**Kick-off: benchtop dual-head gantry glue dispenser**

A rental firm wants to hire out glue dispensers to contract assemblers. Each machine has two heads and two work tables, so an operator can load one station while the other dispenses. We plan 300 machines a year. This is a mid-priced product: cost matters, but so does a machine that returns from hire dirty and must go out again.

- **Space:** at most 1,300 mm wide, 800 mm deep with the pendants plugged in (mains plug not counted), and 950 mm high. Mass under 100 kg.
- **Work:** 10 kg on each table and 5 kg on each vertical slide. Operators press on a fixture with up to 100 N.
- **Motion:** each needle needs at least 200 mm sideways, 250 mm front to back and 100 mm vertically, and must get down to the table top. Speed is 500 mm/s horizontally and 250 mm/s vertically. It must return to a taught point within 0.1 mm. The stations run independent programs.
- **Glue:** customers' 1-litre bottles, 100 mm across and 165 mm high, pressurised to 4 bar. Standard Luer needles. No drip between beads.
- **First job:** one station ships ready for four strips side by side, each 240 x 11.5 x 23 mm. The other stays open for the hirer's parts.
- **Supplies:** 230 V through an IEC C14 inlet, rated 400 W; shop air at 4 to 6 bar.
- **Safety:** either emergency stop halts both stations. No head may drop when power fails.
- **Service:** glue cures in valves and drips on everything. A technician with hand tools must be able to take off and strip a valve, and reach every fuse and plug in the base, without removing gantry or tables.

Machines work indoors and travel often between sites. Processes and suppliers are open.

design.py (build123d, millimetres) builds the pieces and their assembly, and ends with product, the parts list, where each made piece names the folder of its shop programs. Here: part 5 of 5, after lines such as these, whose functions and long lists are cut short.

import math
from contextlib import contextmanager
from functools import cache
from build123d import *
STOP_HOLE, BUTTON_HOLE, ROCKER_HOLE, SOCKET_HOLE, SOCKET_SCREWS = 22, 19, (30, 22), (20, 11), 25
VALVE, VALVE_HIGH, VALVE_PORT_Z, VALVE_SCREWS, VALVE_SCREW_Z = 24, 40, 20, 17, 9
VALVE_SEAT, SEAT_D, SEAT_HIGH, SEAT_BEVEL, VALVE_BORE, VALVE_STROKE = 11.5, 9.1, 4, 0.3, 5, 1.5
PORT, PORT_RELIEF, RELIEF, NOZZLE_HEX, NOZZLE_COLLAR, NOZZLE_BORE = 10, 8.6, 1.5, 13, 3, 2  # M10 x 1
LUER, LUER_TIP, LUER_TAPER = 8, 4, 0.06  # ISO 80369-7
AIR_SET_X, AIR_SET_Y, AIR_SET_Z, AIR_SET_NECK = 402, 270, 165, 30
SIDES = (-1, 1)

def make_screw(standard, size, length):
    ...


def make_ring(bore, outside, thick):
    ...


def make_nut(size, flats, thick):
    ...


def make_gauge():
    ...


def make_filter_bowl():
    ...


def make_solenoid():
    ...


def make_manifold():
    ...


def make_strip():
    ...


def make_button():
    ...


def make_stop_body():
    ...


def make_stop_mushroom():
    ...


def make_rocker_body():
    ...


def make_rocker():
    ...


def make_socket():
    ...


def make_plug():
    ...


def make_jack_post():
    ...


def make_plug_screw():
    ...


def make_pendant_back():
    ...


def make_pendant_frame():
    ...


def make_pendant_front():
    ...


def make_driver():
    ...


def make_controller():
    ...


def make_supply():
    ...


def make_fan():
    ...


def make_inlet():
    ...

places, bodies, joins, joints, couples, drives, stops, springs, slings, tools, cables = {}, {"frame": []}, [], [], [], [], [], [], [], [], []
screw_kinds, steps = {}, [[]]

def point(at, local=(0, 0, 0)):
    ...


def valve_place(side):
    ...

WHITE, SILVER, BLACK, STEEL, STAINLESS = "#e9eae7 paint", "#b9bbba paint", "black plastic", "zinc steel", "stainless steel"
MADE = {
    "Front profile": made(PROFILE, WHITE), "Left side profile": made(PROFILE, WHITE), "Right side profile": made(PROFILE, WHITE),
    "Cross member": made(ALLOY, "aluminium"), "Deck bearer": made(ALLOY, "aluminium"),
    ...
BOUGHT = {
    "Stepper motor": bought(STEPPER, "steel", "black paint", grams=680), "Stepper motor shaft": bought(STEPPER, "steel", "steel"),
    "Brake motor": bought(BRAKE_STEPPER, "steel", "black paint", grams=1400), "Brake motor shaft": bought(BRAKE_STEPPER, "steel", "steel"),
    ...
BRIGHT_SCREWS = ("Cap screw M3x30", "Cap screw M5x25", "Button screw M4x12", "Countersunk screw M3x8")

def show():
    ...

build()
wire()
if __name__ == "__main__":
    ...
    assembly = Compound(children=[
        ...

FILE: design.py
        *[at * make_filter_bowl() for at in places["Filter bowl"]],  # Filter bowl
        *[at * make_gauge() for at in places["Supply gauge"]],  # Supply gauge
        *[at * make_ring(AIR_SET_NECK, 41, 10) for at in places["Filter regulator ring"]],  # Filter regulator ring
        *[at * make_solenoid() for at in places["Solenoid valve"]],  # Solenoid valve
        *[at * make_manifold() for at in places["Air manifold"]],  # Air manifold
        *[at * make_strip() for at in places["Workpiece"]],  # Workpiece
        *[at * make_strip() for at in places["Yellow workpiece"]],  # Yellow workpiece
        *[at * make_button() for at in places["Push button"]],  # Push button
        *[at * make_nut(BUTTON_HOLE, 22, 3) for at in places["Push button nut"]],  # Push button nut
        *[at * make_stop_body() for at in places["Emergency stop"]],  # Emergency stop
        *[at * make_stop_mushroom() for at in places["Emergency stop mushroom"]],  # Emergency stop mushroom
        *[at * make_nut(STOP_HOLE, 27, 4) for at in places["Emergency stop nut"]],  # Emergency stop nut
        *[at * make_rocker_body() for at in places["Mains rocker frame"]],  # Mains rocker frame
        *[at * make_rocker() for at in places["Mains rocker"]],  # Mains rocker
        *[at * make_socket() for at in places["Pendant socket"]],  # Pendant socket
        *[at * make_plug() for at in places["Pendant plug"]],  # Pendant plug
        *[at * make_plug_screw() for at in places["Plug screw"]],  # Plug screw
        *[at * make_jack_post() for at in places["Jack post"]],  # Jack post
        *[at * make_pendant_back() for at in places["Pendant back"]],  # Pendant back
        *[at * make_pendant_frame() for at in places["Pendant frame"]],  # Pendant frame
        *[at * make_pendant_front() for at in places["Pendant front"]],  # Pendant front
        *[at * make_driver() for at in places["Stepper driver"]],  # Stepper driver
        *[at * make_controller() for at in places["Motion controller"]],  # Motion controller
        *[at * make_supply() for at in places["Power supply"]],  # Power supply
        *[at * make_fan() for at in places["Fan"]],  # Fan
        *[at * make_inlet() for at in places["Mains inlet"]],  # Mains inlet
        *[at * make_screw("ISO7380", 3, 6) for at in places["Button screw M3x6"]],  # Button screw M3x6
        *[at * make_screw("ISO7380", 3, 6) for at in places["Button screw M3x6 with thread lock"]],  # Button screw M3x6 with thread lock
        *[at * make_screw("ISO7380", 3, 8) for at in places["Button screw M3x8"]],  # Button screw M3x8
        *[at * make_screw("ISO7380", 3, 10) for at in places["Button screw M3x10"]],  # Button screw M3x10
        *[at * make_screw("ISO7380", 4, 6) for at in places["Button screw M4x6"]],  # Button screw M4x6
        *[at * make_screw("ISO7380", 4, 8) for at in places["Button screw M4x8"]],  # Button screw M4x8
        *[at * make_screw("ISO7380", 4, 10) for at in places["Button screw M4x10 with thread lock"]],  # Button screw M4x10 with thread lock
        *[at * make_screw("ISO7380", 4, 12) for at in places["Button screw M4x12"]],  # Button screw M4x12
        *[at * make_screw("ISO7380", 4, 16) for at in places["Button screw M4x16"]],  # Button screw M4x16
        *[at * make_screw("ISO7380", 5, 10) for at in places["Button screw M5x10"]],  # Button screw M5x10
        *[at * make_screw("ISO7380", 6, 16) for at in places["Button screw M6x16"]],  # Button screw M6x16
        *[at * make_screw("ISO4762", 3, 16) for at in places["Cap screw M3x16 with thread lock"]],  # Cap screw M3x16 with thread lock
        *[at * make_screw("ISO4762", 3, 30) for at in places["Cap screw M3x30"]],  # Cap screw M3x30
        *[at * make_screw("ISO4762", 3, 35) for at in places["Cap screw M3x35"]],  # Cap screw M3x35
        *[at * make_screw("ISO4762", 4, 8) for at in places["Cap screw M4x8 with thread lock"]],  # Cap screw M4x8 with thread lock
        *[at * make_screw("ISO4762", 4, 12) for at in places["Cap screw M4x12 with thread lock"]],  # Cap screw M4x12 with thread lock
        *[at * make_screw("ISO4762", 4, 16) for at in places["Cap screw M4x16"]],  # Cap screw M4x16
        *[at * make_screw("ISO4762", 4, 16) for at in places["Cap screw M4x16 with thread lock"]],  # Cap screw M4x16 with thread lock
        *[at * make_screw("ISO4762", 4, 30) for at in places["Cap screw M4x30 with thread lock"]],  # Cap screw M4x30 with thread lock
        *[at * make_screw("ISO4762", 4, 40) for at in places["Cap screw M4x40"]],  # Cap screw M4x40
        *[at * make_screw("ISO4762", 5, 14) for at in places["Cap screw M5x14"]],  # Cap screw M5x14
        *[at * make_screw("ISO4762", 5, 14) for at in places["Cap screw M5x14 with thread lock"]],  # Cap screw M5x14 with thread lock
        *[at * make_screw("ISO4762", 5, 25) for at in places["Cap screw M5x25"]],  # Cap screw M5x25
        *[at * make_screw("ISO4762", 5, 25) for at in places["Cap screw M5x25 with thread lock"]],  # Cap screw M5x25 with thread lock
        *[at * make_screw("ISO4762", 5, 30) for at in places["Cap screw M5x30 with thread lock"]],  # Cap screw M5x30 with thread lock
        *[at * make_screw("ISO4762", 6, 14) for at in places["Cap screw M6x14"]],  # Cap screw M6x14
        *[at * make_screw("ISO4762", 6, 16) for at in places["Cap screw M6x16"]],  # Cap screw M6x16
        *[at * make_screw("ISO4762", 6, 20) for at in places["Cap screw M6x20"]],  # Cap screw M6x20
        *[at * make_screw("ISO4762", 6, 25) for at in places["Cap screw M6x25"]],  # Cap screw M6x25
        *[at * make_screw("ISO10642", 3, 8) for at in places["Countersunk screw M3x8"]],  # Countersunk screw M3x8
        *[at * make_screw("ISO10642", 4, 12) for at in places["Countersunk screw M4x12 with thread lock"]],  # Countersunk screw M4x12 with thread lock
        *[at * make_screw("ISO10642", 5, 10) for at in places["Countersunk screw M5x10"]],  # Countersunk screw M5x10
        *[at * make_screw("ISO10642", 5, 25) for at in places["Countersunk screw M5x25"]],  # Countersunk screw M5x25
        *[at * make_screw("ISO10642", 6, 20) for at in places["Countersunk screw M6x20"]],  # Countersunk screw M6x20
        *[at * make_screw("ISO4026", 3, 4) for at in places["Set screw M3x4 with thread lock"]],  # Set screw M3x4 with thread lock
        *[at * make_screw("ISO4026", 4, 16) for at in places["Set screw M4x16 with thread lock"]],  # Set screw M4x16 with thread lock
    ])
    product = {
        "name": "dual-head gantry glue dispensing robot",
        "yearly": 300,
        "pieces": {**{name: {"folder": name.lower().replace(" ", "_"), **piece} for name, piece in MADE.items()}, **BOUGHT,
                   **{name: {"bought": kind} for name, kind in screw_kinds.items()},
                   **{name: {"bought": screw_kinds[name], "finish": STAINLESS} for name in BRIGHT_SCREWS}},
        "bodies": bodies, "joins": joins, "joints": joints, "couples": couples, "stops": stops, "springs": springs, "slings": slings,
        "drives": drives, "tools": tools, "cables": cables, "order": steps[0], "show": show(),
        "carries": [{"on": [f"{hand} fixture floor-1"], "newtons": 100} for hand in ("Left", "Right")],
        "spec": {
            "grams": 81000,
            "volts": 230, "watts": 400,  # rated: two supplies of 200 W; both stations at work draw about 300
            "loads": [{"in": f"Pot shell-{number}", "bar": 5} for number in (1, 2)],  # where the relief valve opens
            "flows": [{"of": "glue", "bar": 4, "bore": 0.5, "open": {f"valve {number}": VALVE_STROKE}, "shut": {f"valve {number}": 0},
                       "in": point(valve_place(side), (0, 3 - VALVE / 2, VALVE_PORT_Z)), "out": point(valve_place(side), (0, 0, -NOZZLE_COLLAR - LUER))}
                      for side, number in zip(SIDES, (1, 2))],
        },
    }
